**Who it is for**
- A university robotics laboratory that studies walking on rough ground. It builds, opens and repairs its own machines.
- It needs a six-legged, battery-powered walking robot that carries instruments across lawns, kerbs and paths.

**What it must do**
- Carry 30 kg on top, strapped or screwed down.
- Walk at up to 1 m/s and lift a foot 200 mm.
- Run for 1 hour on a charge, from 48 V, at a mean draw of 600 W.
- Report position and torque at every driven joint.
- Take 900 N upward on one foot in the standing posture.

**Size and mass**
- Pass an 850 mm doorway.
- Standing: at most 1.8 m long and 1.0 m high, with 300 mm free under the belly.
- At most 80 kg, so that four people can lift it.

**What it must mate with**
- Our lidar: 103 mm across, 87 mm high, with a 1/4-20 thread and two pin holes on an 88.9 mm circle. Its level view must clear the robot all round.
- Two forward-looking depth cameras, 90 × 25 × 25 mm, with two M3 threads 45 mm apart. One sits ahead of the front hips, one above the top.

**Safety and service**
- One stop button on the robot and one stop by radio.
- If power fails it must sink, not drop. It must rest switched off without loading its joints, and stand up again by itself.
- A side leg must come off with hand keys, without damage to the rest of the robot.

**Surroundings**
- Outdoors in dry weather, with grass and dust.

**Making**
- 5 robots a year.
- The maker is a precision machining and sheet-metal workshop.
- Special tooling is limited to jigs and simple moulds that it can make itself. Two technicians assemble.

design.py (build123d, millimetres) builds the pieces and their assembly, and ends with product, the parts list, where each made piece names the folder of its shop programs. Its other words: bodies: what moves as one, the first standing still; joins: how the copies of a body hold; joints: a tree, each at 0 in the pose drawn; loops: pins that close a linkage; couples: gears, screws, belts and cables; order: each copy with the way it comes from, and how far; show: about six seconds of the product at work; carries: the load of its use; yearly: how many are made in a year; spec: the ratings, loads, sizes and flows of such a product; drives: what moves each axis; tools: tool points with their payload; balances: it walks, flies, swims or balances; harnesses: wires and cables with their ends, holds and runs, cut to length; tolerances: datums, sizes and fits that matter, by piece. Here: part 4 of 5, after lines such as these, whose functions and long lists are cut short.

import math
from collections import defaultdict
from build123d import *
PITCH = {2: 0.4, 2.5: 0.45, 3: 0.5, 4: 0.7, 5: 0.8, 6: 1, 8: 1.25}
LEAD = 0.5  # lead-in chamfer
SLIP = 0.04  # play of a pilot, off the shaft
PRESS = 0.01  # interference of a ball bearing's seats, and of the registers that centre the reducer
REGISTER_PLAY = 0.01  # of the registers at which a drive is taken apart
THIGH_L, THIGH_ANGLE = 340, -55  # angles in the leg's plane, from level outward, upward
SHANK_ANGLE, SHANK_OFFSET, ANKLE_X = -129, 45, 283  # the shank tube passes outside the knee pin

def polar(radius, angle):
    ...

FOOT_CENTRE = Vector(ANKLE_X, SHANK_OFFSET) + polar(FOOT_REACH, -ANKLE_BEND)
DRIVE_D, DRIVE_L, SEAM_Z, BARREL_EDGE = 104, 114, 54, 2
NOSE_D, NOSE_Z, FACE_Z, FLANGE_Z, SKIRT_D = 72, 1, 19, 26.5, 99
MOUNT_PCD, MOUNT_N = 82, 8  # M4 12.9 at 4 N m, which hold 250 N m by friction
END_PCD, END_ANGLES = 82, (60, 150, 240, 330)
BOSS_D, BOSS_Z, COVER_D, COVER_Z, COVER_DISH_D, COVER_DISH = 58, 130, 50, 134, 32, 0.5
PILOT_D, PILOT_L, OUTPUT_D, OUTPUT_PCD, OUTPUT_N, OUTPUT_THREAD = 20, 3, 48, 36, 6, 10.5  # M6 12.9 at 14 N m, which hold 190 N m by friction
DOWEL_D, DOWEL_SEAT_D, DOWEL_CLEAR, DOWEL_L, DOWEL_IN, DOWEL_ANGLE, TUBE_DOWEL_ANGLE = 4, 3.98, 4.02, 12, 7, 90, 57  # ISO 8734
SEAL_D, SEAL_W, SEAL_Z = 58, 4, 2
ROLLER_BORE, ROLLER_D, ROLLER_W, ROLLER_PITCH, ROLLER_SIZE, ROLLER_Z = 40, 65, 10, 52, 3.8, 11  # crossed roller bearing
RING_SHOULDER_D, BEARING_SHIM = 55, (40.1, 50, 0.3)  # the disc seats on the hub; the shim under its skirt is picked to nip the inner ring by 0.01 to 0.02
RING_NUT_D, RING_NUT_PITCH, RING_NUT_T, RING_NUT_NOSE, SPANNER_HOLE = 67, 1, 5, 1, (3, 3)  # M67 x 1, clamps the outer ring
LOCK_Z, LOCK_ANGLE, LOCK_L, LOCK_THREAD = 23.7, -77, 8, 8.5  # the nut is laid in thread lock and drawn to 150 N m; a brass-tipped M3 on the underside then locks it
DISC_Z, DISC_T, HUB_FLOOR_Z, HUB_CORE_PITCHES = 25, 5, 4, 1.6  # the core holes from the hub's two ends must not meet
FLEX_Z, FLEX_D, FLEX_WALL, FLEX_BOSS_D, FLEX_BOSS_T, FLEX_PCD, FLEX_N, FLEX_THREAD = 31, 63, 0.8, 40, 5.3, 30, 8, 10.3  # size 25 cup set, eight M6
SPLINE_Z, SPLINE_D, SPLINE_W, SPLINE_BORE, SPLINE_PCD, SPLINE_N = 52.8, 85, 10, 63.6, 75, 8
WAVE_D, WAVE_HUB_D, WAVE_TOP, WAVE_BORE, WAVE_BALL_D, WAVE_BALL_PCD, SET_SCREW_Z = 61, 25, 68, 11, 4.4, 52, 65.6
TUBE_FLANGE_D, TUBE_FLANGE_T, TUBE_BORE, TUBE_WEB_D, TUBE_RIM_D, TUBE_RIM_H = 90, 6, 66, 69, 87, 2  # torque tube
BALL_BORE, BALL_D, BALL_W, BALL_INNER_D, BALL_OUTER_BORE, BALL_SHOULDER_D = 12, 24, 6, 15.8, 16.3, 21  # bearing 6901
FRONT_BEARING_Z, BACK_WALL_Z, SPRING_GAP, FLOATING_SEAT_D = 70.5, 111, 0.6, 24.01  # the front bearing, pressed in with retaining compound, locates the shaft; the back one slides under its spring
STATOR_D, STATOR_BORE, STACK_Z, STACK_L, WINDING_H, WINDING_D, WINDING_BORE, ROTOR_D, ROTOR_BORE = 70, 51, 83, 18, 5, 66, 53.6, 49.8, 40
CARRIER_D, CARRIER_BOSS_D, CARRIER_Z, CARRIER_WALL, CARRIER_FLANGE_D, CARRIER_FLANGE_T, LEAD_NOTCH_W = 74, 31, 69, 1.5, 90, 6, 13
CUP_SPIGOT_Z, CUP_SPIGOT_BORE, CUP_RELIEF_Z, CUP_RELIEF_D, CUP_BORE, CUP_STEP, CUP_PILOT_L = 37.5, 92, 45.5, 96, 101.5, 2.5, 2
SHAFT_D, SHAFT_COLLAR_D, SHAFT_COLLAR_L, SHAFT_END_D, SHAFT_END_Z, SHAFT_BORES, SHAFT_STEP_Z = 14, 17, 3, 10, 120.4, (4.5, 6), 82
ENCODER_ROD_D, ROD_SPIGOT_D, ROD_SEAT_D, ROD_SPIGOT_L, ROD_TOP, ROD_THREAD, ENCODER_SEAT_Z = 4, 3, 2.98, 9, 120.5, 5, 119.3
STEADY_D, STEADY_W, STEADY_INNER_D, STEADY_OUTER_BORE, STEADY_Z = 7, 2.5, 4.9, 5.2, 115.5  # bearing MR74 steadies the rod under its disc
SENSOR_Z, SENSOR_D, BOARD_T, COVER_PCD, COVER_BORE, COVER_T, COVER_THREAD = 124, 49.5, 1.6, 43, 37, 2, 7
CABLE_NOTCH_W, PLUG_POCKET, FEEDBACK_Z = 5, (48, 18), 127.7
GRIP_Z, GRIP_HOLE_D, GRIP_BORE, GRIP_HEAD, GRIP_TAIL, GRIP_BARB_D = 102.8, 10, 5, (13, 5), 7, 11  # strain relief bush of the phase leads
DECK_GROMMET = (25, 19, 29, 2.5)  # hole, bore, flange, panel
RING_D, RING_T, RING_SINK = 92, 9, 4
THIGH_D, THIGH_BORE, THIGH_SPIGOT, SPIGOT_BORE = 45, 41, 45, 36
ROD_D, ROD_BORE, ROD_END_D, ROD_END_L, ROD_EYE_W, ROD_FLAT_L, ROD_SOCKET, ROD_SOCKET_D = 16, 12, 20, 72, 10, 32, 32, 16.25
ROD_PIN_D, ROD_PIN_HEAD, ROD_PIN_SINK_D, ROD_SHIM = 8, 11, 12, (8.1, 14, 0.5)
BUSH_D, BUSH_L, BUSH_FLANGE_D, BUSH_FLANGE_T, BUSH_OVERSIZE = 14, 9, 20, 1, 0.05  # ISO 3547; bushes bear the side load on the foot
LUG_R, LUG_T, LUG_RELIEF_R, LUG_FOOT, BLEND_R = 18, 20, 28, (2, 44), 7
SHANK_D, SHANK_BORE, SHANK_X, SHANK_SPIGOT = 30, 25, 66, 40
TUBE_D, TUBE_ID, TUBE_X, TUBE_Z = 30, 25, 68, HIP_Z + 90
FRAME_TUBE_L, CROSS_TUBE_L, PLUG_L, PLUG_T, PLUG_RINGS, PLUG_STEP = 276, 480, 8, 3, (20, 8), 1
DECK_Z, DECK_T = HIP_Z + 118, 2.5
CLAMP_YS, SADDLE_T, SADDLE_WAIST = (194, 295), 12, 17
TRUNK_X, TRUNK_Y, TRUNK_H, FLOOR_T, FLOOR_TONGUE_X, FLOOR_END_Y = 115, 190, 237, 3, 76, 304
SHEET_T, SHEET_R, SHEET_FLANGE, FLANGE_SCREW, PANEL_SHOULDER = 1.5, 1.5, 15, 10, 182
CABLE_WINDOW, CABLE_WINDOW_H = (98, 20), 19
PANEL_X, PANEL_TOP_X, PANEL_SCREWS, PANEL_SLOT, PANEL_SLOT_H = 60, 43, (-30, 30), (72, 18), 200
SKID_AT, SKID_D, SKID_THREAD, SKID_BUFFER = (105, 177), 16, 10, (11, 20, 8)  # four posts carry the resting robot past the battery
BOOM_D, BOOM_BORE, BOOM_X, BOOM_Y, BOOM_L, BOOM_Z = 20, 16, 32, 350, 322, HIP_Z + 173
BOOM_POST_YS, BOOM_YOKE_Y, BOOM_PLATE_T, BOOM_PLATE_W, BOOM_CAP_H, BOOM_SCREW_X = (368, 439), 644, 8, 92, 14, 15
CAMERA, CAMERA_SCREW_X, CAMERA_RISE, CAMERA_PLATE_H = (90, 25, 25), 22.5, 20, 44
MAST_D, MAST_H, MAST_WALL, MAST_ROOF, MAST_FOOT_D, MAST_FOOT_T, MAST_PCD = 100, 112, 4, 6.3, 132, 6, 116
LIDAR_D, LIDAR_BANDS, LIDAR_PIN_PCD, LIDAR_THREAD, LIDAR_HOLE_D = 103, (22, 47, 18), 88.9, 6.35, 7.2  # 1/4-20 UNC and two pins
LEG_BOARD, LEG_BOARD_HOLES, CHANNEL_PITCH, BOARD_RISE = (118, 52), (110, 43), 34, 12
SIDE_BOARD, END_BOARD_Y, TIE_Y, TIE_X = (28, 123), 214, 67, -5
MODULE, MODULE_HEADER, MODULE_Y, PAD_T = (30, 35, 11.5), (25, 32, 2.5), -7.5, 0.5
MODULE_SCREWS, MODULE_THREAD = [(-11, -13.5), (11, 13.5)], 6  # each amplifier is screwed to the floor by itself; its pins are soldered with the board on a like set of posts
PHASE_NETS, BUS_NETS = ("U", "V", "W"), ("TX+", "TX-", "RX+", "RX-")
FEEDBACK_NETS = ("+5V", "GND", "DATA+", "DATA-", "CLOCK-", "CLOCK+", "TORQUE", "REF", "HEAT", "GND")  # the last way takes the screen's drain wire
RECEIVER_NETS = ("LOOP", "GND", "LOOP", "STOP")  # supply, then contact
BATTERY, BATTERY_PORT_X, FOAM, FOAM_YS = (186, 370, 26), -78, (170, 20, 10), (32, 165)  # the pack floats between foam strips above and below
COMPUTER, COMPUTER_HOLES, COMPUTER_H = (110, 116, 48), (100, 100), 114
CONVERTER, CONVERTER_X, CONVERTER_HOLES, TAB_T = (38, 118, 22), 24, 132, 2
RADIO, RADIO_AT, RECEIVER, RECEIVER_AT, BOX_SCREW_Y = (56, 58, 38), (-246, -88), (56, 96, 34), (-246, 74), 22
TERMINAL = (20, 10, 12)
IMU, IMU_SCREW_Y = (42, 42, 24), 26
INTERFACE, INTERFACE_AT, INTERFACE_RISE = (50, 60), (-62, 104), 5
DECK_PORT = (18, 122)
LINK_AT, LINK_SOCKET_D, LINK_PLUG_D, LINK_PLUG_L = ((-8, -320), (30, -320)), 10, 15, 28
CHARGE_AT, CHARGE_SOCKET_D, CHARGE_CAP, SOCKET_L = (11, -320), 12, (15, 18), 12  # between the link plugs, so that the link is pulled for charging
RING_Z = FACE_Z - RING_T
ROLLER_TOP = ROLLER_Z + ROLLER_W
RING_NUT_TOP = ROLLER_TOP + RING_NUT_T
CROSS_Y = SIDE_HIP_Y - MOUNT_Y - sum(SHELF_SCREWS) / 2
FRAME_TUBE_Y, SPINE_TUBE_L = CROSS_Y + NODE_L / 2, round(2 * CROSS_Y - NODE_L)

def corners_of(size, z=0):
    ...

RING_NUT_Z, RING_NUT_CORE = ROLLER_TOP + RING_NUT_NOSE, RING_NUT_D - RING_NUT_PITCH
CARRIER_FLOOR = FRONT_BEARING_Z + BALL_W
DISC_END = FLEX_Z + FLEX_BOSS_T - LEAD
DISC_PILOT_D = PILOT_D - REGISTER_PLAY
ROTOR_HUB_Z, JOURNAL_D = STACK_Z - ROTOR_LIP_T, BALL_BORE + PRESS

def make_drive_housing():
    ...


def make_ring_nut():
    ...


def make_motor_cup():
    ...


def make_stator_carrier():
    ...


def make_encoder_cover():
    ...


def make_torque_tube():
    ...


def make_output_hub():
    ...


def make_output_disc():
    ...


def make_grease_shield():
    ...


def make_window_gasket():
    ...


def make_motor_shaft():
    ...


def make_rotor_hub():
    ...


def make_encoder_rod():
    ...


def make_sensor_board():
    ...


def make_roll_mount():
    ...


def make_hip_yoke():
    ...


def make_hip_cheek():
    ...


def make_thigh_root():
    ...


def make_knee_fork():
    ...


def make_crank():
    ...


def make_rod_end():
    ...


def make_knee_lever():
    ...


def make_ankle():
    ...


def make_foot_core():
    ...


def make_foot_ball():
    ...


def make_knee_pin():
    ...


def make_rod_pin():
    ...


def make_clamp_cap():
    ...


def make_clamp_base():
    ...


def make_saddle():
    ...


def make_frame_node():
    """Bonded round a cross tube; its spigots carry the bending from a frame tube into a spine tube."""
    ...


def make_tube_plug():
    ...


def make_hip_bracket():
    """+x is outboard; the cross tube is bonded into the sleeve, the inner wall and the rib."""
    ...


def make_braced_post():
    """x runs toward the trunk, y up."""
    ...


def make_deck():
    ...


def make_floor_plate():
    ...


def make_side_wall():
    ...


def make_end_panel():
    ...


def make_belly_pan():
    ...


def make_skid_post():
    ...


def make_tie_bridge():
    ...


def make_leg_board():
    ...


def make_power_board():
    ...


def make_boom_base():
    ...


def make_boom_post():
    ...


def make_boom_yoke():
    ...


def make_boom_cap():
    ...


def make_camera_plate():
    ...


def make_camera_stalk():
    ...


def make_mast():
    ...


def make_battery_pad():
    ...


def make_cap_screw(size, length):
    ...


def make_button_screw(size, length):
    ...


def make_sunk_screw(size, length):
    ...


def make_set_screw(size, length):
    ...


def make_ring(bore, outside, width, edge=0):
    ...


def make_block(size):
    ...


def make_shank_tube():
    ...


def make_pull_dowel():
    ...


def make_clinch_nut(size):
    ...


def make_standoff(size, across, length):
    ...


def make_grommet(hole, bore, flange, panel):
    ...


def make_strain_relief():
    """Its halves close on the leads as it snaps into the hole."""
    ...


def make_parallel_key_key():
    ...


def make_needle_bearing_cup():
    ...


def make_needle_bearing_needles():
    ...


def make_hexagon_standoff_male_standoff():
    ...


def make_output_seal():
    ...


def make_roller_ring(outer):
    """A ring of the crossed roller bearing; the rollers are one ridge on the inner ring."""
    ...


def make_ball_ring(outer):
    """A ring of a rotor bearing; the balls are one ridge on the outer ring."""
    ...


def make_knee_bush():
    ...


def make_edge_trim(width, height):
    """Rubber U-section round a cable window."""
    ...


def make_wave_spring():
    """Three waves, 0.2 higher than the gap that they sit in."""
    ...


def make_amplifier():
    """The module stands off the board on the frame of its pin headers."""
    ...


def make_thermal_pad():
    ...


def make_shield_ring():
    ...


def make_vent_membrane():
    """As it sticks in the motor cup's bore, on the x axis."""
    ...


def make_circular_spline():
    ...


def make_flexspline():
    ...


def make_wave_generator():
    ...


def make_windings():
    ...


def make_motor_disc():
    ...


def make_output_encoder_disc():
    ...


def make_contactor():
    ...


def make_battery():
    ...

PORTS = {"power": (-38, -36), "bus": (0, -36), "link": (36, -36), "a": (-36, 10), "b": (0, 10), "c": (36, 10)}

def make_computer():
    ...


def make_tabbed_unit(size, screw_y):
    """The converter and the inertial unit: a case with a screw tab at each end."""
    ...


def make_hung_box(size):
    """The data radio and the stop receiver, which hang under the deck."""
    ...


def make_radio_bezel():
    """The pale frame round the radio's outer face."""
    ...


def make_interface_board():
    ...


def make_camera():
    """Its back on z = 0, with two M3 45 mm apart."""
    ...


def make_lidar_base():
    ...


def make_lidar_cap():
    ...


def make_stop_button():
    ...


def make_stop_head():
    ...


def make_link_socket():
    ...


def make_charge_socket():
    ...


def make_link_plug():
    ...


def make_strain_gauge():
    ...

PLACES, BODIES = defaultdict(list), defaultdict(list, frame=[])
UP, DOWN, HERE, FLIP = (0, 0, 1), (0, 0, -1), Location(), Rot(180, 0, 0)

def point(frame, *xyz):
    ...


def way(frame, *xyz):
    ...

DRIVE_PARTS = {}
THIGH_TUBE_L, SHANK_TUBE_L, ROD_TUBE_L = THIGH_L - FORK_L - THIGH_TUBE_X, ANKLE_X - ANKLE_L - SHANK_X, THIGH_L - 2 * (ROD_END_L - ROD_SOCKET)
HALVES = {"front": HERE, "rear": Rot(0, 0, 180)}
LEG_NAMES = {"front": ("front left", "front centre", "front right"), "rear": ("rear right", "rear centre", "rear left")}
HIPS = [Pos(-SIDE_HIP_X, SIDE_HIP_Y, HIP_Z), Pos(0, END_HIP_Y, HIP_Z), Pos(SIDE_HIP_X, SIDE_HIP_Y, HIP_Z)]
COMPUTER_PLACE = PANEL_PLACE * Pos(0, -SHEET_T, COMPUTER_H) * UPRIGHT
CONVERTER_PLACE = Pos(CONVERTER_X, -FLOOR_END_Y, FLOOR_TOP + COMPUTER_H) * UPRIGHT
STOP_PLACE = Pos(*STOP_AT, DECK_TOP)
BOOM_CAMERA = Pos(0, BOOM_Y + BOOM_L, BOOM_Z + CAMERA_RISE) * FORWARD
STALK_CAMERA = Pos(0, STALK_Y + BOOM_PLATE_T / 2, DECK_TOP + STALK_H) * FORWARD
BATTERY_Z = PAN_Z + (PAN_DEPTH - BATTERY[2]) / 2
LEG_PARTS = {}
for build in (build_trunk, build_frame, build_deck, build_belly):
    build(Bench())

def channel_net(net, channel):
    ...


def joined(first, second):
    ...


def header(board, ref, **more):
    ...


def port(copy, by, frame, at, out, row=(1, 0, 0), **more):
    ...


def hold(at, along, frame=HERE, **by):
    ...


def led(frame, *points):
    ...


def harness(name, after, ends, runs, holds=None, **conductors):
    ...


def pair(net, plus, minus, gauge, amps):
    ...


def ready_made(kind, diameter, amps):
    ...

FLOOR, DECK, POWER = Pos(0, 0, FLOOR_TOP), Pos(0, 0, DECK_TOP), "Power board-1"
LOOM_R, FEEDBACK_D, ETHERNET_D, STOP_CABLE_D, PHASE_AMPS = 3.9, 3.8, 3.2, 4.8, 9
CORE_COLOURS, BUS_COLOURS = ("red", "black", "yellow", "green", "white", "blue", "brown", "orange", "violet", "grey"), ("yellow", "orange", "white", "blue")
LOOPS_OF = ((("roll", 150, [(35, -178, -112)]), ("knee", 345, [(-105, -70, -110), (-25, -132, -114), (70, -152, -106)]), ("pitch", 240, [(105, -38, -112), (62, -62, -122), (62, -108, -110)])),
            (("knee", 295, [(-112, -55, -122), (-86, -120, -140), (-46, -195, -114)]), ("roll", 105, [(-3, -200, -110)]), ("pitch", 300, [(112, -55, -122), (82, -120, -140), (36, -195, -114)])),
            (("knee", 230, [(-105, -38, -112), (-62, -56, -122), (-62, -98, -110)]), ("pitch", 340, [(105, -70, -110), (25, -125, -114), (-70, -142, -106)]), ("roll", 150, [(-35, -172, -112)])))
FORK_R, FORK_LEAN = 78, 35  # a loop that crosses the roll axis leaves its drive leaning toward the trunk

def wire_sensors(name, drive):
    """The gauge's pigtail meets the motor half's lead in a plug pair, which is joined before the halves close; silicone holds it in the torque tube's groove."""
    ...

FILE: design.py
def wire_drive(leg, hip, channel, axis, length, route):
    drive, bay, fitted = DRIVE_PARTS[f"{leg} {axis}"], LEG_PARTS[leg], f"@{leg} leg"
    frame, board_on = drive["frame"], drive["board"]
    lean = {"roll": 0, "pitch": -FORK_LEAN, "knee": FORK_LEAN}[axis]
    wire_sensors(f"{leg} {axis}", drive)
    harness(f"{leg} {axis} loom", f"@{leg} {axis} motor",
            {"motor": port(drive["windings"], "lead", frame, (0, -WINDING_D / 2, GRIP_Z), (0, -1, 0), pitch=2.4),
             "sensors": header(drive["board"], "J1", after=board_on, fitted_in_place=True),  # the housings go on once leads and cable are through cup and braid
             "phases": header(bay["board"], f"J{channel}", after=fitted, fitted_in_place=True, keyed="by the length from its tie"),
             "feedback": header(bay["board"], f"J{channel + 3}", after=fitted, fitted_in_place=True, keyed="by the length from its tie")},
            [["motor", 19, "grip", 29, "fork"], ["sensors", 6.6, "seal", 59, "fork"], {"via": ["fork", length, *led(hip, *route), "tie"], "cover": "braid"},
             ["tie", 33, "phases"], ["tie", 39, "feedback"]],
            {"grip": hold((0, -(DRIVE_D + CUP_BORE) / 4, GRIP_Z), (0, -1, 0), frame, by=drive["grip"], after=drive["grip"]),
             "seal": hold((0, -(BOSS_D + COVER_D) / 4, FEEDBACK_Z), (0, -1, 0), frame, by="glue", on=drive["cup"], after=board_on),  # bedded in its notch with silicone that peels off
             "fork": hold((lean / 4, -FORK_R, GRIP_Z + 4), polar(1, lean - 90), frame),
             "tie": hold(((channel - 2) * CHANNEL_PITCH + TIE_X, TIE_Y, BOARD_RISE + LOOM_R), (0, -1, 0), bay["frame"], tie=bay["bridge"], after=fitted)},
            wires=[[channel_net(net, channel), f"motor.{pin}", f"phases.{pin}", "AWG18 silicone black", PHASE_AMPS] for pin, net in enumerate(PHASE_NETS, 1)],
            cables=[{"kind": "10x0.05 screened twisted-pair robot cable, grey", "d": FEEDBACK_D, "from": "sensors", "to": "feedback",
                     "cores": [[joined(net, channel_net(net, channel)), str(pin), str(pin), colour, 0.15] for pin, (net, colour) in enumerate(zip(FEEDBACK_NETS, CORE_COLOURS), 1)]}])


SUPPLY_LEADS = ((105, (-6, 70, 58)), (225, (5, 115, 84)), (150, (30, 86, 64)), (115, (30, -70, 58)), (220, (22, -115, 84)), (145, (-6, -86, 64)))
BUS_LINE = ("rear centre", "rear left", "front left", "front centre", "front right", "rear right")
BUS_LEADS = ((75, (-40, -194, 42)), (190, (-28, 0, 62)), (75, (-40, 194, 42)), (75, (40, 194, 42)), (190, (36, 0, 62)))


def wire_legs():
    for k, (end, side) in enumerate((end, side) for end in HALVES for side in range(3)):
        leg = LEG_NAMES[end][side]
        for channel, loop in enumerate(LOOPS_OF[side], 1):
            wire_drive(leg, HALVES[end] * HIPS[side], channel, *loop)
        length, crown = SUPPLY_LEADS[k]
        harness(leg + " supply", "Tie bridge-6", {"a": header(POWER, f"J{k + 3}", keyed="all six outlets are alike"), "b": header(LEG_PARTS[leg]["board"], "J7", keyed="all six inlets are alike")},
                [{"via": ["a", length, *led(FLOOR, crown), "b"], "cover": "ties"}],
                wires=pair(f"LEG{k + 1}>+48V", 2, 1, "AWG16 silicone", 6) + [["LOGIC", "a.3", "b.3", "AWG22 silicone orange", 0.2], ["ENABLE", "a.4", "b.4", "AWG22 silicone yellow", 0.01]])
    for first, second, (length, crown) in zip(BUS_LINE, BUS_LINE[1:], BUS_LEADS):
        harness(second + " bus", "Tie bridge-6", {"a": header(LEG_PARTS[first]["board"], "J9", keyed="by length"), "b": header(LEG_PARTS[second]["board"], "J8", keyed="by length")},
                [{"via": ["a", length, *led(FLOOR, crown), "b"], "cover": "twisted"}],
                wires=[[f"OUT_{net}>IN_{net}", f"a.{pin}", f"b.{pin}", f"AWG28 {colour}", 0.02] for pin, (net, colour) in enumerate(zip(BUS_NETS, BUS_COLOURS), 1)])


def computer_port(end, name, by, **more):
    return port("Vision computer-1" if end == "front" else "Motion computer-1", by, HALVES[end] * COMPUTER_PLACE, (*PORTS[name], COMPUTER[2] + 1), UP, **more)


def ethernet(prefix, first_pin, start, end):
    return [{"kind": "4x0.08 screened twisted-pair cable", "d": ETHERNET_D, "from": start, "to": end,
             "cores": [[prefix + net, str(first_pin + k), pin, colour, 0.02] for k, (net, pin, colour) in enumerate(zip(BUS_NETS, "1236", BUS_COLOURS))]}]


def tube_tie(side, radius):
    """On the inner side of a rear frame tube, between its clamps."""
    return hold((side * (TUBE_X - TUBE_D / 2 - radius), -sum(CLAMP_YS) / 2, TUBE_Z), (0, 1, 0), tie="Frame tube-3" if side > 0 else "Frame tube-4")


def wire_trunk():
    framed = "@rear left leg"
    harness("battery lead", framed, {"a": header(POWER, "J1", keyed="by length"), "b": port("Battery-1", "XT60", HERE, (BATTERY_PORT_X, 0, BATTERY_Z + BATTERY[2] + 8), UP, (0, 1, 0))},
            [["a", 160, *led(FLOOR, (-60, 0, 92)), "b"]], wires=pair("BAT", 2, 1, "AWG12 silicone", 14))
    harness("bus lead", framed, {"a": header(LEG_PARTS[BUS_LINE[0]]["board"], "J8"), "b": computer_port("rear", "bus", "RJ45", keyed="by length")},
            [["a", 175, *led(FLOOR, (52, -190, 62), (28, -165, 78)), "b"]], cables=ethernet("IN_", 1, "a", "b"))
    harness("computer link", framed, {"a": computer_port("rear", "link", "RJ45", keyed="by length"), "b": computer_port("front", "link", "RJ45", keyed="by length")},
            [["a", 500, *led(FLOOR, (-25, -90, 100), (25, 90, 100)), "b"]], cables=ready_made("slim Cat6", 3.8, 0.02))
    for end, ref, length, route in (("rear", "J10", 230, [(72, -70, 72), (45, -170, 80)]), ("front", "J11", 285, [(66, 75, 90), (-28, 170, 92)])):
        harness(end + " computer supply", framed, {"a": header(POWER, ref, keyed="both outlets are alike"), "b": computer_port(end, "power", "barrel")},
                [["a", length, *led(FLOOR, *route), "b"]], wires=pair("+12V", 1, 2, "AWG18", 2.5))
    harness("converter lead", framed, {"a": port("Converter-1", "lead", CONVERTER_PLACE, (0, CONVERTER[1] / 2, 16), (0, 1, 0), pitch=2.4), "b": header(POWER, "J9")},
            [{"via": ["a", 105, *led(FLOOR, (CONVERTER_X, -FLOOR_END_Y, PANEL_SLOT_H - 2)), "tie", 335, *led(FLOOR, (36, -170, 182), (55, -70, 150), (71, -24, 70)), "b"], "cover": "ties"}],
            {"tie": tube_tie(1, 3)},
            wires=[[net, f"a.{pin}", f"b.{pin}", f"AWG18 silicone {colour}", amps]
                   for pin, (net, colour, amps) in enumerate((("AUX", "red", 1.5), ("+12V", "yellow", 5), ("GND", "black", 1.5), ("GND", "black", 5)), 1)])
    harness("stop button lead", "@deck", {"a": port("Emergency stop button-1", "solder", STOP_PLACE, (0, 0, -28), DOWN, pitch=6), "b": header(POWER, "J13")},
            [["a", 65, "tie", 240, *led(FLOOR, (84, 120, 170), (80, 20, 80)), "b"]], {"tie": hold((TRUNK_X - FLANGE_SCREW, CROSS_Y, TUBE_Z - TUBE_D / 2 - 1.8), (-1, 0, 0), tie="Cross tube-1")},
            wires=[[net, f"a.{pin}", f"b.{pin}", "AWG22 yellow", 0.4] for pin, net in enumerate(("RUN", "STOP"), 1)])
    sockets = {name: port(f"Link socket-{k}", "solder", DECK, (*LINK_AT[k - 1], -SOCKET_L), DOWN, fitted_in_place=True) for k, name in ((1, "out"), (2, "back"))}
    sockets["charge"] = port("Charge socket-1", "solder", DECK, (*CHARGE_AT, -SOCKET_L), DOWN, pitch=4, fitted_in_place=True)
    harness("link lead", "@deck", {"a": header(POWER, "J2", keyed="by length"), "b": header(POWER, "J15"), **sockets},
            [["a", 385, *led(FLOOR, (-36, 25, 110), (-36, -70, 168), (-32, -170, 181)), "tie"], ["b", 410, *led(FLOOR, (-36, 40, 115), (-36, -70, 176), (-32, -170, 189)), "tie"],
             ["tie", 120, *led(FLOOR, (-8, -FLOOR_END_Y, PANEL_SLOT_H)), "charge"],
             ["tie", 110, *led(FLOOR, (-20, -FLOOR_END_Y, PANEL_SLOT_H)), "out"], ["tie", 135, *led(FLOOR, (4, -FLOOR_END_Y, PANEL_SLOT_H)), "back"]],
            {"tie": tube_tie(-1, 5)},
            wires=[["LINK", "a.2", "out.1", "AWG12 silicone red", 14], ["MAIN", "a.1", "back.1", "AWG12 silicone orange", 14],
                   ["CHARGE", "b.2", "charge.1", "AWG18 silicone red", 5], ["GND", "b.1", "charge.2", "AWG18 silicone black", 5]])
    plugs = {name: port(plug, "solder", DECK, (*at, LINK_PLUG_L + 3), UP) for name, plug, at in zip("ab", ("Red link plug-1", "Orange link plug-1"), LINK_AT)}
    harness("deck link", "Orange link plug-1", plugs, [["a", 66, *led(DECK, (11, -320, 54)), "b"]], wires=[["LINK>MAIN", "a.1", "b.1", "AWG12 silicone orange", 14]])


def taped(x, y, radius, along):
    return hold((x, y, radius + 0.1), along, DECK, by="tape", on="Deck-1")


def wire_deck():
    last, any_port = "Orange link plug-1", "any USB port serves"
    x, y = DECK_PORT
    harness("lidar cable", last, {"a": port("Lidar base-1", "lead", DECK, (0, -LIDAR_D / 2 - 6, MAST_H + LIDAR_BANDS[0] / 2), (0, -1, 0)),
                                  "b": port("Lidar interface-1", "JST GH 8", DECK, (INTERFACE_AT[0] - INTERFACE[0] / 2, INTERFACE_AT[1], INTERFACE_RISE + 4), (-1, 0, 0), (0, 1, 0))},
            [["a", 360, *led(DECK, (0, -88, 98), (0, -50, 68), (-48, 0, 58), (-115, 45, 18), (-128, 88, 9)), "b"]], cables=ready_made("8x0.14 cable", 4, 0.8))
    harness("lidar feed", last, {"a": port("Lidar interface-1", "JST GH 6", DECK, (INTERFACE_AT[0] + INTERFACE[0] / 2 - 5, INTERFACE_AT[1], INTERFACE_RISE + 7), UP, (0, 1, 0)),
                                 "b": header(POWER, "J12"), "data": computer_port("front", "bus", "RJ45", keyed="by length")},
            [["a", 185, *led(DECK, (-14, 112, 46), (x - 4, y - 3, 0)), "fork"], ["fork", 200, *led(FLOOR, (40, 80, 110), (72, 32, 60)), "b"], ["fork", 175, *led(FLOOR, (8, 150, 100)), "data"]],
            {"fork": hold((x - 4, y - 3, -70), DOWN, DECK)}, wires=pair("+12V_F", 1, 2, "AWG26", 0.8), cables=ethernet("LIDAR_", 3, "a", "data"))
    harness("stalk camera cable", last, {"a": port("Depth camera-2", "USB-C", STALK_CAMERA, (-CAMERA[0] / 2, 0, CAMERA[2] / 2), (-1, 0, 0), UP), "b": computer_port("front", "b", "USB-A", keyed=any_port)},
            [["a", 370, *led(DECK, (92, 100, 85), (35, 118, 40), (x + 4, y - 2, 0), (x - 2, y + 20, -95)), "b"]], cables=ready_made("USB cable", 3.6, 0.6))
    harness("boom camera cable", last, {"a": port("Depth camera-1", "USB-C", BOOM_CAMERA, (-CAMERA[0] / 2, 0, CAMERA[2] / 2), (-1, 0, 0), UP), "b": computer_port("front", "c", "USB-A", keyed=any_port)},
            [["a", 135, [88, 660, BOOM_Z + 14], "nose", 190, [BOOM_PLATE_W / 2 + 4, BOOM_POST_YS[1], BOOM_Z], "root", 190, [BOOM_PLATE_W / 2 + 4, BOOM_POST_YS[0], BOOM_Z], "tape",
              335, *led(DECK, (x + 4, y + 28, 28), (x, y + 4, 0), (x + 6, y + 20, -90)), "b"]],
            {"nose": hold((BOOM_X + BOOM_D / 2 + 1.9, 585, BOOM_Z), (0, -1, 0), tie="Boom tube-2"), "root": hold((BOOM_X + BOOM_D / 2 + 1.9, 404, BOOM_Z), (0, -1, 0), tie="Boom tube-2"),
             "tape": taped(36, 235, 1.8, (0, -1, 0))}, cables=ready_made("USB cable", 3.6, 0.6))
    harness("inertial unit cable", last, {"a": port("Inertial unit-1", "lead", DECK, (8, 0, IMU[2]), UP), "b": computer_port("rear", "b", "USB-A", keyed=any_port)},
            [["a", 365, *led(DECK, (8, -30, 50), (-8, -95, 38), (4 - x, -y, 0), (6 - x, -y - 20, -95)), "b"]], cables=ready_made("USB cable, grey", 3, 0.12))
    harness("radio cable", last, {"a": port("Data radio-1", "USB-C", DECK, (RADIO_AT[0], RADIO_AT[1] + RADIO[1] / 2, -26), (0, 1, 0)), "b": computer_port("rear", "c", "USB-A", keyed=any_port)},
            [["a", 215, *led(DECK, (-268, -8, -24), (-296, -8, -4), (-268, -20, 14)), "tape", 260, *led(DECK, (-205, -185, 14), (-200, -222, -10), (-172, -200, -32)), "tie",
              190, *led(DECK, (-92, -180, -52), (-70, -160, -85), (-42, -175, -112)), "b"]],
            {"tape": taped(-222, -85, 2.2, (0.3, -1, 0)), "tie": hold((-125, -CROSS_Y - TUBE_D / 2 - 2.3, TUBE_Z), (1, 0, 0), tie="Cross tube-2")}, cables=ready_made("USB cable, white", 4.4, 0.6))
    terminal = (RECEIVER_AT[0] - RECEIVER[0] / 4, RECEIVER_AT[1] - RECEIVER[1] / 2 - TERMINAL[1], 9 - RECEIVER[2] - DECK_T)
    harness("stop receiver lead", "@deck", {"a": port("Receiver terminal-1", "screw", DECK, terminal, (0, -1, 0), pitch=3.8), "b": header(POWER, "J14")},
            [["a", 165, *led(DECK, (-255, -22, -27), (-228, -26, -25), (-220, 10, -22)), "box", 150, *led(DECK, (-212, 108, -24), (-165, 118, -30)), "tie",
              355, *led(FLOOR, (-92, 140, 195), (-62, 115, 160), (30, 50, 130), (72, 18, 62)), "b"]],
            {"box": hold((RECEIVER_AT[0] + (RECEIVER[0] + STOP_CABLE_D) / 2 + 0.1, RECEIVER_AT[1] - 10, -22), (0, 1, 0), DECK, by="tape", on="Stop receiver-1"),
             "tie": hold((-132, CROSS_Y - (TUBE_D + STOP_CABLE_D) / 2 - 0.1, TUBE_Z), (1, 0, 0), tie="Cross tube-1")},
            cables=[{"kind": "4x0.25 cable", "d": STOP_CABLE_D, "from": "a", "to": "b",
                     "cores": [[net, str(pin), str(pin), colour, 0.4] for pin, (net, colour) in enumerate(zip(RECEIVER_NETS, CORE_COLOURS), 1)]}])
    harness("stop receiver aerial", last, {"a": port("Stop receiver-1", "lead", DECK, (RECEIVER_AT[0], RECEIVER_AT[1] - RECEIVER[1] / 2, -12), (0, -1, 0)),
                                           "b": {"by": "open", "at": point(DECK, -222, 30, 24), "out": way(DECK, -0.6, -0.5, -0.6)}},
            [["a", 85, *led(DECK, (-262, 6, -14), (-283, 6, -3), (-270, 10, 6)), "tape", 42, "b"]], {"tape": taped(-250, 12, 0.8, (1, 0, 0))},
            wires=[["AERIAL", "a.1", "b.1", "AWG24 green", 0.001]])


wire_legs()
wire_trunk()
wire_deck()


def leg_angles(outward, lift):
    """Pitch and knee that move the foot so far from its stance."""
    def solve(foot):
        reach, shank = foot.length, FOOT_CENTRE.length
        lead = math.acos((THIGH_L ** 2 + reach ** 2 - shank ** 2) / (2 * THIGH_L * reach))
        return math.degrees(math.atan2(foot.Y, foot.X) + lead), math.degrees(math.acos((THIGH_L ** 2 + shank ** 2 - reach ** 2) / (2 * THIGH_L * shank)))
    stance = polar(THIGH_L, THIGH_ANGLE) + FOOT_CENTRE.rotate(Axis.Z, SHANK_ANGLE)
    return [round(a - b, 1) for a, b in zip(solve(stance + Vector(outward, lift)), solve(stance))]


TRIPOD = ("front centre", "rear left", "rear right")
STRIDE, STEP_HEIGHT, HIGH_STEP, SWAY = 110, 130, 260, 14


def gait(stride=0, lifts=(0, 0), roll=0, seconds=0.5):
    move = {}
    for end, sign in (("front", 1), ("rear", -1)):
        for name in LEG_NAMES[end]:
            first = name in TRIPOD
            move[name + " pitch"], move[name + " knee"] = leg_angles(sign * (stride if first else -stride), lifts[0 if first else 1])
            move[name + " roll"] = sign * roll
    return {"move": move, "seconds": seconds}


# ======== Bill of materials
ALU, HARD_ALU, SHEET_ALU, PIN_STEEL = "aluminium 6061-T6", "aluminium 7075-T6", "aluminium 5052-H32", "case-hardening steel 16MnCr5"
SILVER, GREY, BLACK = "anodised aluminium", "#9a9da2 anodised aluminium", "#18191b anodised aluminium"
ROLLER_BEARING = "crossed roller bearing 40 x 65 x 10, split outer ring, 10.6 kN"
NEEDLE_BEARING = "drawn cup needle bearing HK0810, 8 x 12 x 10"
REDUCER = "strain wave reducer, high-torque cup component set 25 with Oldham hub, 80 to 1, 82 N m, 178 N m peak"
ROD_BEARING = "ball bearing MR74 ZZ, 4 x 7 x 2.5"
MOTOR = "frameless torque motor 70 x 18, bore 40, 1.25 N m at 9 A, 3000 rpm, 48 V, with winding thermistor"
RADIO_UNIT = "wireless network radio, USB, 5 V 3 W"
LIDAR = "spinning lidar 103 x 87, 12 V 10 W"
STOP_BUTTON = "emergency stop button 16 mm, 30 mm head, twist release, 1 NC, one-piece body"
STOP_RECEIVER = "radio stop receiver, 12 V 1 W, safety relay output, 1 NO, held closed only while it has power and hears its transmitter"


def unit(name, material, finish, grams, **more):
    return {"bought": name, "material": material, "finish": finish, "grams": grams, **more}


def thread(size, start, end, male=False, pitch=None):
    return {"male": male, "d": size, "pitch": pitch or PITCH[size], "from": list(start), "to": list(end)}


def ring_nut_thread(male):
    return [thread(RING_NUT_D, (0, 0, RING_NUT_Z), (0, 0, RING_NUT_TOP), male, RING_NUT_PITCH)]


def box_threads(size):
    return [thread(3, (0, s * BOX_SCREW_Y, size[2]), (0, s * BOX_SCREW_Y, size[2] - 7)) for s in (-1, 1)]


def carbon_tube(outside, bore, length):
    grams = math.pi / 4 * (outside ** 2 - bore ** 2) * length * 0.00155
    return unit(f"roll-wrapped carbon fibre tube {outside} x {bore} x {length}", "carbon fibre", "#1b1e20 plastic", round(grams))


def copies(piece, shape):
    return [place * shape for place in PLACES[piece]]


def on_face(diameter, z):
    return list(polar(diameter / 2, 12) + Vector(0, 0, z))


def fits(face, *seats, levels=()):
    """A turned piece: the (diameter, z) of the face that it seats on, then each fit as (diameter, z, grade); the first fit is its register. levels: (diameter, z, plus or minus) of faces."""
    return {"general": "ISO 2768-mK", "datums": [on_face(d, z) for d, z, *_ in (face, seats[0])],
            "features": [{"at": [0, 0, z], "d": d, "size": grade, "ra": 0.8} for d, z, grade in seats] + [{"at": on_face(d, z), "place": band} for d, z, band in levels]}


CLOSE = 0.03  # lengths that set the encoders' air gaps
TOLERANCES = {
    "Drive housing": fits((SKIRT_D, FACE_Z), (NOSE_D - SLIP, RING_Z, "h7"), (ROLLER_D, ROLLER_Z + 1, "H7"), (TUBE_FLANGE_D, FLANGE_Z + 1, "JS6"), (SKIRT_D, SEAM_Z - 2, "H6"),
                          (SEAL_D, SEAL_Z + 1, "H8"), levels=[(ROLLER_D - 4, ROLLER_Z, CLOSE), (DRIVE_D - 2, SEAM_Z, CLOSE)]),
    "Motor cup": fits((DRIVE_D - 2, SEAM_Z), (SKIRT_D - REGISTER_PLAY, SEAM_Z - 2, "js6"), (CARRIER_FLANGE_D, BACK_WALL_Z - 1, "JS6"), (FLOATING_SEAT_D, BACK_WALL_Z + 2, "JS6"),
                      levels=[(CARRIER_D, BACK_WALL_Z, CLOSE), (COVER_D - 2, SENSOR_Z, CLOSE)]),
    "Stator carrier": fits((END_PCD, BACK_WALL_Z), (CARRIER_FLANGE_D + PRESS, BACK_WALL_Z - 1, "js6"), (BALL_D - PRESS, FRONT_BEARING_Z + 1, "JS6"),
                           levels=[(BALL_D - 1, FRONT_BEARING_Z, CLOSE)]),
    "Torque tube": fits((MOUNT_PCD, FLANGE_Z), (TUBE_FLANGE_D + PRESS, FLANGE_Z + 2, "js6"), (SPLINE_D, SPLINE_Z + 1, "H6")),
    "Output hub": fits((OUTPUT_D - 2, ROLLER_Z), (ROLLER_BORE, ROLLER_Z + 1, "h6"), (PILOT_D - SLIP, -1, "h7"), (OUTPUT_D, SEAL_Z + 1, "h8"),
                       levels=[(ROLLER_BORE - 3, DISC_Z, CLOSE)]),
    "Output disc": fits((ROLLER_BORE - 3, DISC_Z), (ROLLER_BORE, ROLLER_TOP + 2, "H7"), (DISC_PILOT_D, FLEX_Z + 1, "js6"), levels=[(PILOT_D / 2, DISC_END, CLOSE)]),
    "Motor shaft": fits((SHAFT_D - 1, CARRIER_FLOOR), (JOURNAL_D, FRONT_BEARING_Z + 1, "js6"), (JOURNAL_D, BACK_WALL_Z + 1, "js6"), (STEADY_D - PRESS, STEADY_Z + 1, "H6"),
                        levels=[(SHAFT_END_D + 1, ENCODER_SEAT_Z, CLOSE)]),
    "Encoder rod": fits((ENCODER_ROD_D - LEAD, DISC_END), (ROD_SPIGOT_D, DISC_END - 2, "js7"), levels=[(ROD_SPIGOT_D, ROD_TOP, CLOSE)]),
    "Roll mount": fits((MOUNT_PCD, RING_T), (NOSE_D, RING_T / 2, "H8")),
    "Hip cheek": fits((MOUNT_PCD, RING_T), (NOSE_D, RING_T / 2, "H8")),
    "Knee lever": fits((BUSH_FLANGE_D, LUG_T / 2), (BUSH_D, 0, "H7")),
    "together": [["Hip yoke", "Hip cheek"], ["Drive housing", "Torque tube"]],
}
COMPUTER_THREADS = [thread(3, p.position, p.position + Vector(0, 0, 7)) for p in corners_of(COMPUTER_HOLES)]

if __name__ == "__main__":
    assembly = Compound(children=[
        *copies("Drive housing", make_drive_housing()),  # Drive housing
        *copies("Ring nut", make_ring_nut()),  # Ring nut
        *copies("Motor cup", make_motor_cup()),  # Motor cup
        *copies("Stator carrier", make_stator_carrier()),  # Stator carrier
        *copies("Encoder cover", make_encoder_cover()),  # Encoder cover
        *copies("Torque tube", make_torque_tube()),  # Torque tube
        *copies("Output hub", make_output_hub()),  # Output hub
        *copies("Output disc", make_output_disc()),  # Output disc
        *copies("Grease shield", make_grease_shield()),  # Grease shield
        *copies("Window gasket", make_window_gasket()),  # Window gasket
        *copies("Motor shaft", make_motor_shaft()),  # Motor shaft
        *copies("Rotor hub", make_rotor_hub()),  # Rotor hub
        *copies("Encoder rod", make_encoder_rod()),  # Encoder rod
        *copies("Sensor board", make_sensor_board()),  # Sensor board
        *copies("Roll mount", make_roll_mount()),  # Roll mount
        *copies("Hip yoke", make_hip_yoke()),  # Hip yoke
        *copies("Hip cheek", make_hip_cheek()),  # Hip cheek
        *copies("Thigh root", make_thigh_root()),  # Thigh root
        *copies("Knee fork", make_knee_fork()),  # Knee fork
        *copies("Crank", make_crank()),  # Crank
        *copies("Black crank", make_crank()),  # Black crank
        *copies("Rod end", make_rod_end()),  # Rod end
        *copies("Knee lever", make_knee_lever()),  # Knee lever
        *copies("Ankle", make_ankle()),  # Ankle
        *copies("Foot core", make_foot_core()),  # Foot core
        *copies("Foot ball", make_foot_ball()),  # Foot ball
        *copies("Knee pin", make_knee_pin()),  # Knee pin
        *copies("Rod pin", make_rod_pin()),  # Rod pin
        *copies("Clamp cap", make_clamp_cap()),  # Clamp cap
        *copies("Clamp base", make_clamp_base()),  # Clamp base
        *copies("Saddle", make_saddle()),  # Saddle
        *copies("Frame node", make_frame_node()),  # Frame node
        *copies("Tube plug", make_tube_plug()),  # Tube plug
        *copies("Hip bracket", make_hip_bracket()),  # Hip bracket
        *copies("Braced post", make_braced_post()),  # Braced post
        *copies("Deck", make_deck()),  # Deck
        *copies("Floor plate", make_floor_plate()),  # Floor plate
        *copies("Side wall", make_side_wall()),  # Side wall
        *copies("End panel", make_end_panel()),  # End panel
        *copies("Belly pan", make_belly_pan()),  # Belly pan
        *copies("Skid post", make_skid_post()),  # Skid post
        *copies("Tie bridge", make_tie_bridge()),  # Tie bridge
        *copies("Leg board", make_leg_board()),  # Leg board
        *copies("Power board", make_power_board()),  # Power board
        *copies("Boom base", make_boom_base()),  # Boom base
        *copies("Boom post", make_boom_post()),  # Boom post
        *copies("Boom yoke", make_boom_yoke()),  # Boom yoke
        *copies("Boom cap", make_boom_cap()),  # Boom cap
        *copies("Camera plate", make_camera_plate()),  # Camera plate
        *copies("Camera stalk", make_camera_stalk()),  # Camera stalk
        *copies("Mast", make_mast()),  # Mast
        *copies("Battery pad", make_battery_pad()),  # Battery pad
        *copies("Output seal", make_output_seal()),  # Output seal
        *copies("Shield O-ring", make_shield_ring()),  # Shield O-ring
        *copies("Vent membrane", make_vent_membrane()),  # Vent membrane
        *copies("Bearing shim", make_ring(*BEARING_SHIM)),  # Bearing shim
        *copies("Crossed roller bearing outer ring", make_roller_ring(True)),  # Crossed roller bearing outer ring
        *copies("Crossed roller bearing inner ring", make_roller_ring(False)),  # Crossed roller bearing inner ring
        *copies("Ball bearing outer ring", make_ball_ring(True)),  # Ball bearing outer ring
        *copies("Ball bearing inner ring", make_ball_ring(False)),  # Ball bearing inner ring
        *copies("Rod bearing outer ring", make_ring(STEADY_OUTER_BORE, STEADY_D, STEADY_W, 0.1)),  # Rod bearing outer ring
        *copies("Rod bearing inner ring", make_ring(ENCODER_ROD_D, STEADY_INNER_D, STEADY_W)),  # Rod bearing inner ring
        *copies("Circular spline", make_circular_spline()),  # Circular spline
        *copies("Flexspline", make_flexspline()),  # Flexspline
        *copies("Wave generator", make_wave_generator()),  # Wave generator
        *copies("Motor stator", make_ring(STATOR_BORE, STATOR_D, STACK_L, 0.3)),  # Motor stator
        *copies("Motor windings", make_windings()),  # Motor windings
        *copies("Motor rotor", make_ring(ROTOR_BORE, ROTOR_D, STACK_L)),  # Motor rotor
        *copies("Key", make_parallel_key_key()),  # Key
        *copies("Wave spring", make_wave_spring()),  # Wave spring
        *copies("Strain gauge bridge", make_strain_gauge()),  # Strain gauge bridge
        *copies("Motor encoder disc", make_motor_disc()),  # Motor encoder disc
        *copies("Output encoder disc", make_output_encoder_disc()),  # Output encoder disc
        *copies("Strain relief bush", make_strain_relief()),  # Strain relief bush
        *copies("Deck grommet", make_grommet(*DECK_GROMMET)),  # Deck grommet
        *copies("Dowel", make_ring(0, DOWEL_D, DOWEL_L, 0.4)),  # Dowel
        *copies("Pull dowel", make_pull_dowel()),  # Pull dowel
        *copies("Needle bearing cup", make_needle_bearing_cup()),  # Needle bearing cup
        *copies("Needle bearing needles", make_needle_bearing_needles()),  # Needle bearing needles
        *copies("Knee bush", make_knee_bush()),  # Knee bush
        *copies("Rod shim", make_ring(*ROD_SHIM)),  # Rod shim
        *copies("Thigh tube", make_ring(THIGH_BORE, THIGH_D, THIGH_TUBE_L)),  # Thigh tube
        *copies("Shank tube", make_shank_tube()),  # Shank tube
        *copies("Pushrod tube", make_ring(ROD_BORE, ROD_D, ROD_TUBE_L)),  # Pushrod tube

        *copies("Frame tube", make_ring(TUBE_ID, TUBE_D, FRAME_TUBE_L)),  # Frame tube
        *copies("Spine tube", make_ring(TUBE_ID, TUBE_D, SPINE_TUBE_L)),  # Spine tube
        *copies("Cross tube", make_ring(TUBE_ID, TUBE_D, CROSS_TUBE_L)),  # Cross tube
        *copies("Boom tube", make_ring(BOOM_BORE, BOOM_D, BOOM_L)),  # Boom tube
        *copies("Servo amplifier", make_amplifier()),  # Servo amplifier
        *copies("Thermal pad", make_thermal_pad()),  # Thermal pad
        *copies("Contactor", make_contactor()),  # Contactor
        *copies("Battery", make_battery()),  # Battery
        *copies("Motion computer", make_computer()),  # Motion computer
        *copies("Vision computer", make_computer()),  # Vision computer
        *copies("Converter", make_tabbed_unit(CONVERTER, CONVERTER_HOLES / 2)),  # Converter
        *copies("Inertial unit", make_tabbed_unit(IMU, IMU_SCREW_Y)),  # Inertial unit
        *copies("Lidar interface", make_interface_board()),  # Lidar interface
        *copies("Data radio", make_hung_box(RADIO)),  # Data radio
        *copies("Radio bezel", make_radio_bezel()),  # Radio bezel
        *copies("Stop receiver", make_hung_box(RECEIVER)),  # Stop receiver
        *copies("Receiver terminal", make_block(TERMINAL)),  # Receiver terminal
        *copies("Depth camera", make_camera()),  # Depth camera
        *copies("Lidar base", make_lidar_base()),  # Lidar base
        *copies("Lidar window", make_ring(0, LIDAR_D - 1, LIDAR_BANDS[1])),  # Lidar window
        *copies("Lidar cap", make_lidar_cap()),  # Lidar cap
        *copies("Lidar screw, nylon patch", make_cap_screw(LIDAR_THREAD, 12.7)),  # Lidar screw, nylon patch
        *copies("Emergency stop button", make_stop_button()),  # Emergency stop button
        *copies("Emergency stop head", make_stop_head()),  # Emergency stop head
        *copies("Emergency stop nut", make_standoff(16, 19, 4)),  # Emergency stop nut
        *copies("Link socket", make_link_socket()),  # Link socket
        *copies("Link socket nut", make_standoff(LINK_SOCKET_D, 14, 3)),  # Link socket nut
        *copies("Charge socket", make_charge_socket()),  # Charge socket
        *copies("Charge socket nut", make_standoff(CHARGE_SOCKET_D, 15, 3)),  # Charge socket nut
        *copies("Red link plug", make_link_plug()),  # Red link plug
        *copies("Orange link plug", make_link_plug()),  # Orange link plug
        *copies("Board standoff", make_hexagon_standoff_male_standoff()),  # Board standoff
        *copies("Skid buffer", make_ring(*SKID_BUFFER, 1)),  # Skid buffer
        *copies("Window trim", make_edge_trim(*CABLE_WINDOW)),  # Window trim
        *copies("Slot trim", make_edge_trim(*PANEL_SLOT)),  # Slot trim
        *copies("Clinch nut", make_clinch_nut(3)),  # Clinch nut
        *copies("Payload clinch nut", make_clinch_nut(5)),  # Payload clinch nut
        *copies("Cap screw M2x5, thread lock", make_cap_screw(2, 5)),  # Cap screw M2x5, thread lock
        *copies("Cap screw M3x8, thread lock", make_cap_screw(3, 8)),  # Cap screw M3x8, thread lock
        *copies("Cap screw M3x12, nylon patch", make_cap_screw(3, 12)),  # Cap screw M3x12, nylon patch
        *copies("Cap screw M4x10, thread lock", make_cap_screw(4, 10)),  # Cap screw M4x10, thread lock
        *copies("Cap screw M4x12, thread lock", make_cap_screw(4, 12)),  # Cap screw M4x12, thread lock
        *copies("Cap screw M4x16, thread lock", make_cap_screw(4, 16)),  # Cap screw M4x16, thread lock
        *copies("Cap screw M4x20, thread lock", make_cap_screw(4, 20)),  # Cap screw M4x20, thread lock
        *copies("Cap screw M4x30, thread lock", make_cap_screw(4, 30)),  # Cap screw M4x30, thread lock
        *copies("Cap screw M5x12, thread lock", make_cap_screw(5, 12)),  # Cap screw M5x12, thread lock
        *copies("Cap screw M5x25, thread lock", make_cap_screw(5, 25)),  # Cap screw M5x25, thread lock
        *copies("Cap screw M6x16, thread lock", make_cap_screw(6, 16)),  # Cap screw M6x16, thread lock
        *copies("Cap screw M6x20, thread lock", make_cap_screw(6, 20)),  # Cap screw M6x20, thread lock
        *copies("Button screw M2.5x16, thread lock", make_button_screw(2.5, 16)),  # Button screw M2.5x16, thread lock
        *copies("Button screw M3x6, nylon patch", make_button_screw(3, 6)),  # Button screw M3x6, nylon patch
        *copies("Button screw M3x8, nylon patch", make_button_screw(3, 8)),  # Button screw M3x8, nylon patch
        *copies("Button screw M4x10, thread lock", make_button_screw(4, 10)),  # Button screw M4x10, thread lock
        *copies("Button screw M5x6, thread lock", make_button_screw(5, 6)),  # Button screw M5x6, thread lock
        *copies("Button screw M5x10, thread lock", make_button_screw(5, 10)),  # Button screw M5x10, thread lock
        *copies("Button screw M8x12, thread lock", make_button_screw(8, 12)),  # Button screw M8x12, thread lock
        *copies("Sunk screw M3x6, thread lock", make_sunk_screw(3, 6)),  # Sunk screw M3x6, thread lock
        *copies("Sunk screw M4x12, thread lock", make_sunk_screw(4, 12)),  # Sunk screw M4x12, thread lock
        *copies("Set screw M3x8, thread lock", make_set_screw(3, LOCK_L)),  # Set screw M3x8, thread lock
        *copies("Set screw M4x6, thread lock", make_set_screw(4, 6)),  # Set screw M4x6, thread lock
    ])

product = {
    "name": "Hexapod walking research robot",
    "yearly": 5,
    "pieces": {
        "Drive housing": {"folder": "drive_housing", "material": ALU, "finish": SILVER, "threads": ring_nut_thread(False)},
        "Ring nut": {"folder": "ring_nut", "material": HARD_ALU, "finish": SILVER, "threads": ring_nut_thread(True)},
        "Motor cup": {"folder": "motor_cup", "material": ALU, "finish": SILVER},
        "Stator carrier": {"folder": "stator_carrier", "material": ALU, "finish": SILVER},
        "Encoder cover": {"folder": "encoder_cover", "material": ALU, "finish": GREY},
        "Torque tube": {"folder": "torque_tube", "material": HARD_ALU, "finish": SILVER},
        "Output hub": {"folder": "output_hub", "material": HARD_ALU, "finish": GREY},
        "Output disc": {"folder": "output_disc", "material": HARD_ALU, "finish": SILVER},
        "Grease shield": {"folder": "grease_shield", "material": ALU, "finish": "aluminium"},
        "Window gasket": {"folder": "window_gasket", "material": "foam", "finish": "black foam"},
        "Motor shaft": {"folder": "motor_shaft", "material": "alloy steel 42CrMo4", "finish": "blackened steel"},
        "Rotor hub": {"folder": "rotor_hub", "material": HARD_ALU, "finish": "aluminium"},
        "Encoder rod": {"folder": "encoder_rod", "material": "stainless steel 303", "finish": "stainless steel"},
        "Sensor board": {"folder": "sensor_board", "material": "FR4", "finish": "green"},
        "Roll mount": {"folder": "roll_mount", "material": HARD_ALU, "finish": SILVER},
        "Hip yoke": {"folder": "hip_yoke", "material": HARD_ALU, "finish": SILVER},
        "Hip cheek": {"folder": "hip_cheek", "material": HARD_ALU, "finish": SILVER},
        "Thigh root": {"folder": "thigh_root", "material": HARD_ALU, "finish": BLACK},
        "Knee fork": {"folder": "knee_fork", "material": ALU, "finish": SILVER},
        "Crank": {"folder": "crank", "material": HARD_ALU, "finish": SILVER},
        "Black crank": {"folder": "crank", "material": HARD_ALU, "finish": BLACK},
        "Rod end": {"folder": "rod_end", "material": HARD_ALU, "finish": SILVER},
        "Knee lever": {"folder": "knee_lever", "material": HARD_ALU, "finish": BLACK},
        "Ankle": {"folder": "ankle", "material": ALU, "finish": BLACK},
        "Foot core": {"folder": "foot_core", "material": ALU, "finish": SILVER},
        "Foot ball": {"folder": "foot_ball", "material": "rubber EPDM", "finish": "#f0707a rubber"},
        "Knee pin": {"folder": "knee_pin", "material": PIN_STEEL, "finish": "blackened steel"},
        "Rod pin": {"folder": "rod_pin", "material": PIN_STEEL, "finish": "blackened steel"},
        "Clamp cap": {"folder": "clamp_cap", "material": ALU, "finish": SILVER},
        "Clamp base": {"folder": "clamp_base", "material": ALU, "finish": SILVER},
        "Saddle": {"folder": "saddle", "material": HARD_ALU, "finish": SILVER},
        "Frame node": {"folder": "frame_node", "material": HARD_ALU, "finish": BLACK},
        "Tube plug": {"folder": "tube_plug", "material": ALU, "finish": SILVER},
        "Hip bracket": {"folder": "hip_bracket", "material": ALU, "finish": SILVER},
        "Braced post": {"folder": "braced_post", "material": ALU, "finish": SILVER},
        "Deck": {"folder": "deck", "material": ALU, "finish": BLACK},
        "Floor plate": {"folder": "floor_plate", "material": ALU, "finish": BLACK},
        "Side wall": {"folder": "side_wall", "material": SHEET_ALU, "finish": BLACK},
        "End panel": {"folder": "end_panel", "material": SHEET_ALU, "finish": BLACK},
        "Belly pan": {"folder": "belly_pan", "material": SHEET_ALU, "finish": BLACK},
        "Skid post": {"folder": "skid_post", "material": ALU, "finish": BLACK},
        "Tie bridge": {"folder": "tie_bridge", "material": "PETG", "finish": "black plastic"},
        "Leg board": {"folder": "leg_board", "material": "FR4", "finish": "green"},
        "Power board": {"folder": "power_board", "material": "FR4", "finish": "green"},
        "Boom base": {"folder": "boom_base", "material": ALU, "finish": SILVER},
        "Boom post": {"folder": "boom_post", "material": ALU, "finish": SILVER},
        "Boom yoke": {"folder": "boom_yoke", "material": ALU, "finish": SILVER},
        "Boom cap": {"folder": "boom_cap", "material": ALU, "finish": SILVER},
        "Camera plate": {"folder": "camera_plate", "material": ALU, "finish": SILVER},
        "Camera stalk": {"folder": "camera_stalk", "material": ALU, "finish": SILVER},
        "Mast": {"folder": "mast", "material": "resin", "finish": "#d9a566 paint"},
        "Battery pad": {"folder": "battery_pad", "material": "foam", "finish": "black foam"},
        "Output seal": unit("rotary shaft seal 48 x 58 x 4, nbr", "rubber NBR", "black rubber", 5),
        "Shield O-ring": unit("O-ring 85 x 1.5, NBR 70", "rubber NBR", "black rubber", 0.6),
        "Vent membrane": unit("self-adhesive vent membrane 10 mm, water-repellent track-etched polyester", "PET", "black plastic", 0.03, flexible=True),
        "Bearing shim": unit("precision shim ring 40 x 50 x 0.3, from a set in steps of 0.01", "spring steel", "bright steel", 1.7),
        "Crossed roller bearing outer ring": unit(ROLLER_BEARING, "bearing steel", "ground steel", 92.7),
        "Crossed roller bearing inner ring": unit(ROLLER_BEARING, "bearing steel", "ground steel", 67.3),
        "Ball bearing outer ring": {"bought": "BEARING 6901"},
        "Ball bearing inner ring": {"bought": "BEARING 6901"},
        "Rod bearing outer ring": unit(ROD_BEARING, "bearing steel", "ground steel", 0.22),
        "Rod bearing inner ring": unit(ROD_BEARING, "bearing steel", "ground steel", 0.11),
        "Circular spline": unit(REDUCER, "cast iron", "grey steel", 210),
        "Flexspline": unit(REDUCER, "alloy steel", "bright steel", 84),
        "Wave generator": unit(REDUCER, "bearing steel", "bright steel", 126, threads=[thread(4, (WAVE_BORE / 2, 0, SET_SCREW_Z), (WAVE_HUB_D / 2, 0, SET_SCREW_Z))]),
        "Motor stator": unit(MOTOR, "laminated silicon steel", "steel", 160.6),
        "Motor windings": unit(MOTOR, "copper, potted", "copper", 110),
        "Motor rotor": unit(MOTOR, "steel ring with neodymium magnets", "nickel", 112.5),
        "Key": unit("parallel key DIN6885 A 4 x 4 x 10, steel C45", "steel C45", "bright steel", 1.15),
        "Wave spring": unit("bearing preload wave spring 19 x 23.4, 1.5 mm free, 40 N", "spring steel", "blackened steel", 0.3, flexible=True),
        "Strain gauge bridge": unit("strain gauge full bridge for torsion, 1 kilohm, on foil", "polyimide", "#c8782a plastic", 0.3, flexible=True),
        "Motor encoder disc": unit("absolute magnetic encoder disc 34, bore 10, 32 and 31 pole pairs of 1.5 mm poles, 18 bit", "steel", "blackened steel", 13),
        "Output encoder disc": unit("absolute magnetic encoder disc 18, hub for a 4 mm shaft, 16 and 15 pole pairs of 1.5 mm poles, 18 bit", "steel", "blackened steel", 3),
        "Strain relief bush": unit("strain relief bushing, hole 10, round cord 5", "pa6", "black plastic", 0.95),
        "Deck grommet": unit("rubber grommet for a 25 mm hole, 25 x 19, 2.5 mm panel", "rubber", "black rubber", 3, flexible=True),
        "Dowel": unit("hardened dowel pin 4 m6 x 12, steel, ISO 8734", "hardened steel", "ground steel", 1.18),
        "Pull dowel": unit("hardened dowel pin 5 m6 x 16 with pulling thread and air flat, steel, DIN 7979 D", "hardened steel", "ground steel", 2.1),
        "Needle bearing cup": unit(NEEDLE_BEARING, "case-hardened sheet steel", "bright steel", 1.8),
        "Needle bearing needles": unit(NEEDLE_BEARING, "bearing steel 100Cr6 needles in a steel cage", "bright steel", 1.6),
        "Knee bush": unit("flanged PTFE-lined bush 12 x 14 x 9, flange 20 x 1", "bronze and PTFE on steel", "grey steel", 4),
        "Rod shim": unit("PTFE washer 8 x 14 x 0.5", "PTFE", "white plastic", 0.1),
        "Thigh tube": carbon_tube(THIGH_D, THIGH_BORE, THIGH_TUBE_L),
        "Shank tube": carbon_tube(SHANK_D, SHANK_BORE, SHANK_TUBE_L),
        "Pushrod tube": carbon_tube(ROD_D, ROD_BORE, ROD_TUBE_L),
        "Frame tube": carbon_tube(TUBE_D, TUBE_ID, FRAME_TUBE_L),
        "Spine tube": carbon_tube(TUBE_D, TUBE_ID, SPINE_TUBE_L),
        "Cross tube": carbon_tube(TUBE_D, TUBE_ID, CROSS_TUBE_L),
        "Boom tube": carbon_tube(BOOM_D, BOOM_BORE, BOOM_L),
        "Servo amplifier": unit("servo amplifier module for board mounting, 48 V, 15 A, 30 A peak, EtherCAT, separate logic supply, enable input with short-circuit braking", "aluminium", "aluminium", 22,
                                threads=[thread(3, (x, y, 0), (x, y, MODULE_THREAD)) for x, y in MODULE_SCREWS]),
        "Thermal pad": unit(f"thermal pad {MODULE[0]} x {MODULE[1]} x {PAD_T}, glass-cloth reinforced", "silicone", "grey silicone", 1.3),
        "Contactor": unit("DC contactor for board mounting, 1 NO with blow-out magnets, 40 A at 200 V DC, linked changeover auxiliary contact, coil 12 V 3 W", "PBT-GF30", "black plastic", 51),
        "Battery": unit("lithium-ion battery 48 V 15 Ah, with protection, thermistor and XT60 socket", "ABS", "black plastic", 4200),
        "Motion computer": unit("fanless real-time motion computer, 12 V 20 W", "aluminium", "dark grey paint", 550, threads=COMPUTER_THREADS),
        "Vision computer": unit("fanless vision computer, 12 V 25 W", "aluminium", "dark grey paint", 550, threads=COMPUTER_THREADS),
        "Converter": unit("DC-DC converter 48 V to 12 V, 100 W", "aluminium", "aluminium", 190),
        "Inertial unit": unit("inertial measurement unit, USB, 5 V 0.6 W", "aluminium", "dark green paint", 55),
        "Lidar interface": unit("lidar interface module, 12 V", "FR4", "green plastic", 20),
        "Data radio": unit(RADIO_UNIT, "ASA", "black plastic", 80, threads=box_threads(RADIO)),
        "Radio bezel": unit(RADIO_UNIT, "ASA", "#c4c9c6 plastic", 8),
        "Stop receiver": unit(STOP_RECEIVER, "ASA", "white plastic", 100, threads=box_threads(RECEIVER)),
        "Receiver terminal": unit(STOP_RECEIVER, "PA6", "green plastic", 4),
        "Depth camera": unit("stereo depth camera 90 x 25 x 25, USB, 5 V 3 W", "aluminium", "#e4e5e8 paint", 72, threads=[thread(3, (s * CAMERA_SCREW_X, 0, 0), (s * CAMERA_SCREW_X, 0, 5)) for s in (-1, 1)]),
        "Lidar base": unit(LIDAR, "aluminium", "#c9cdd2 paint", 450, threads=[thread(LIDAR_THREAD, (0, 0, 0), (0, 0, 9), pitch=1.27)]),
        "Lidar window": unit(LIDAR, "PC", "#241c16 plastic", 350),
        "Lidar cap": unit(LIDAR, "aluminium", "#c9cdd2 paint", 125),
        "Lidar screw, nylon patch": unit("socket cap screw 1/4-20 UNC x 1/2", "stainless steel 304", "stainless steel", 6, threads=[thread(LIDAR_THREAD, (0, 0, 0), (0, 0, -12.7), True, 1.27)]),
        "Emergency stop button": unit(STOP_BUTTON, "pa6", "yellow plastic", 10, threads=[thread(16, (0, 0, -9.5), (0, 0, -0.5), True, 1)]),
        "Emergency stop head": unit(STOP_BUTTON, "pa6", "red plastic", 6),
        "Emergency stop nut": unit("panel nut M16 x 1", "pa6", "grey plastic", 1.5, threads=[thread(16, (0, 0, 0), (0, 0, 4), pitch=1)]),
        "Link socket": unit("insulated panel socket 5.5 mm, 60 A", "pa6", "black plastic", 6, threads=[thread(LINK_SOCKET_D, (0, 0, 0), (0, 0, -SOCKET_L), True, 1)]),
        "Link socket nut": unit("panel nut M10 x 1", "brass", "nickel", 2, threads=[thread(LINK_SOCKET_D, (0, 0, 0), (0, 0, 3), pitch=1)]),
        "Charge socket": unit("keyed panel socket 12 mm, 2 female contacts, 60 V 7 A, with dust cap", "pa6", "black plastic", 9, threads=[thread(CHARGE_SOCKET_D, (0, 0, 0), (0, 0, -SOCKET_L), True, 1)]),
        "Charge socket nut": unit("panel nut M12 x 1", "brass", "nickel", 2, threads=[thread(CHARGE_SOCKET_D, (0, 0, 0), (0, 0, 3), pitch=1)]),
        "Red link plug": unit("insulated bullet plug 5.5 mm, 60 A, red", "pa6", "#c8283c plastic", 8),
        "Orange link plug": unit("insulated bullet plug 5.5 mm, 60 A, orange", "pa6", "#f08a3c plastic", 8),
        "Board standoff": unit(f"male-female hexagon standoff M3 x {BOARD_RISE} + 6, 5.5 across flats, brass", "brass", "brass", 2.7, threads=[thread(3, (0, 0, -0.75), (0, 0, -6), True), thread(3, (0, 0, BOARD_RISE), (0, 0, BOARD_RISE - 6))]),
        "Skid buffer": unit("rubber ring buffer 20 x 11 x 8, 70 Shore A", "rubber NBR", "black rubber", 2),
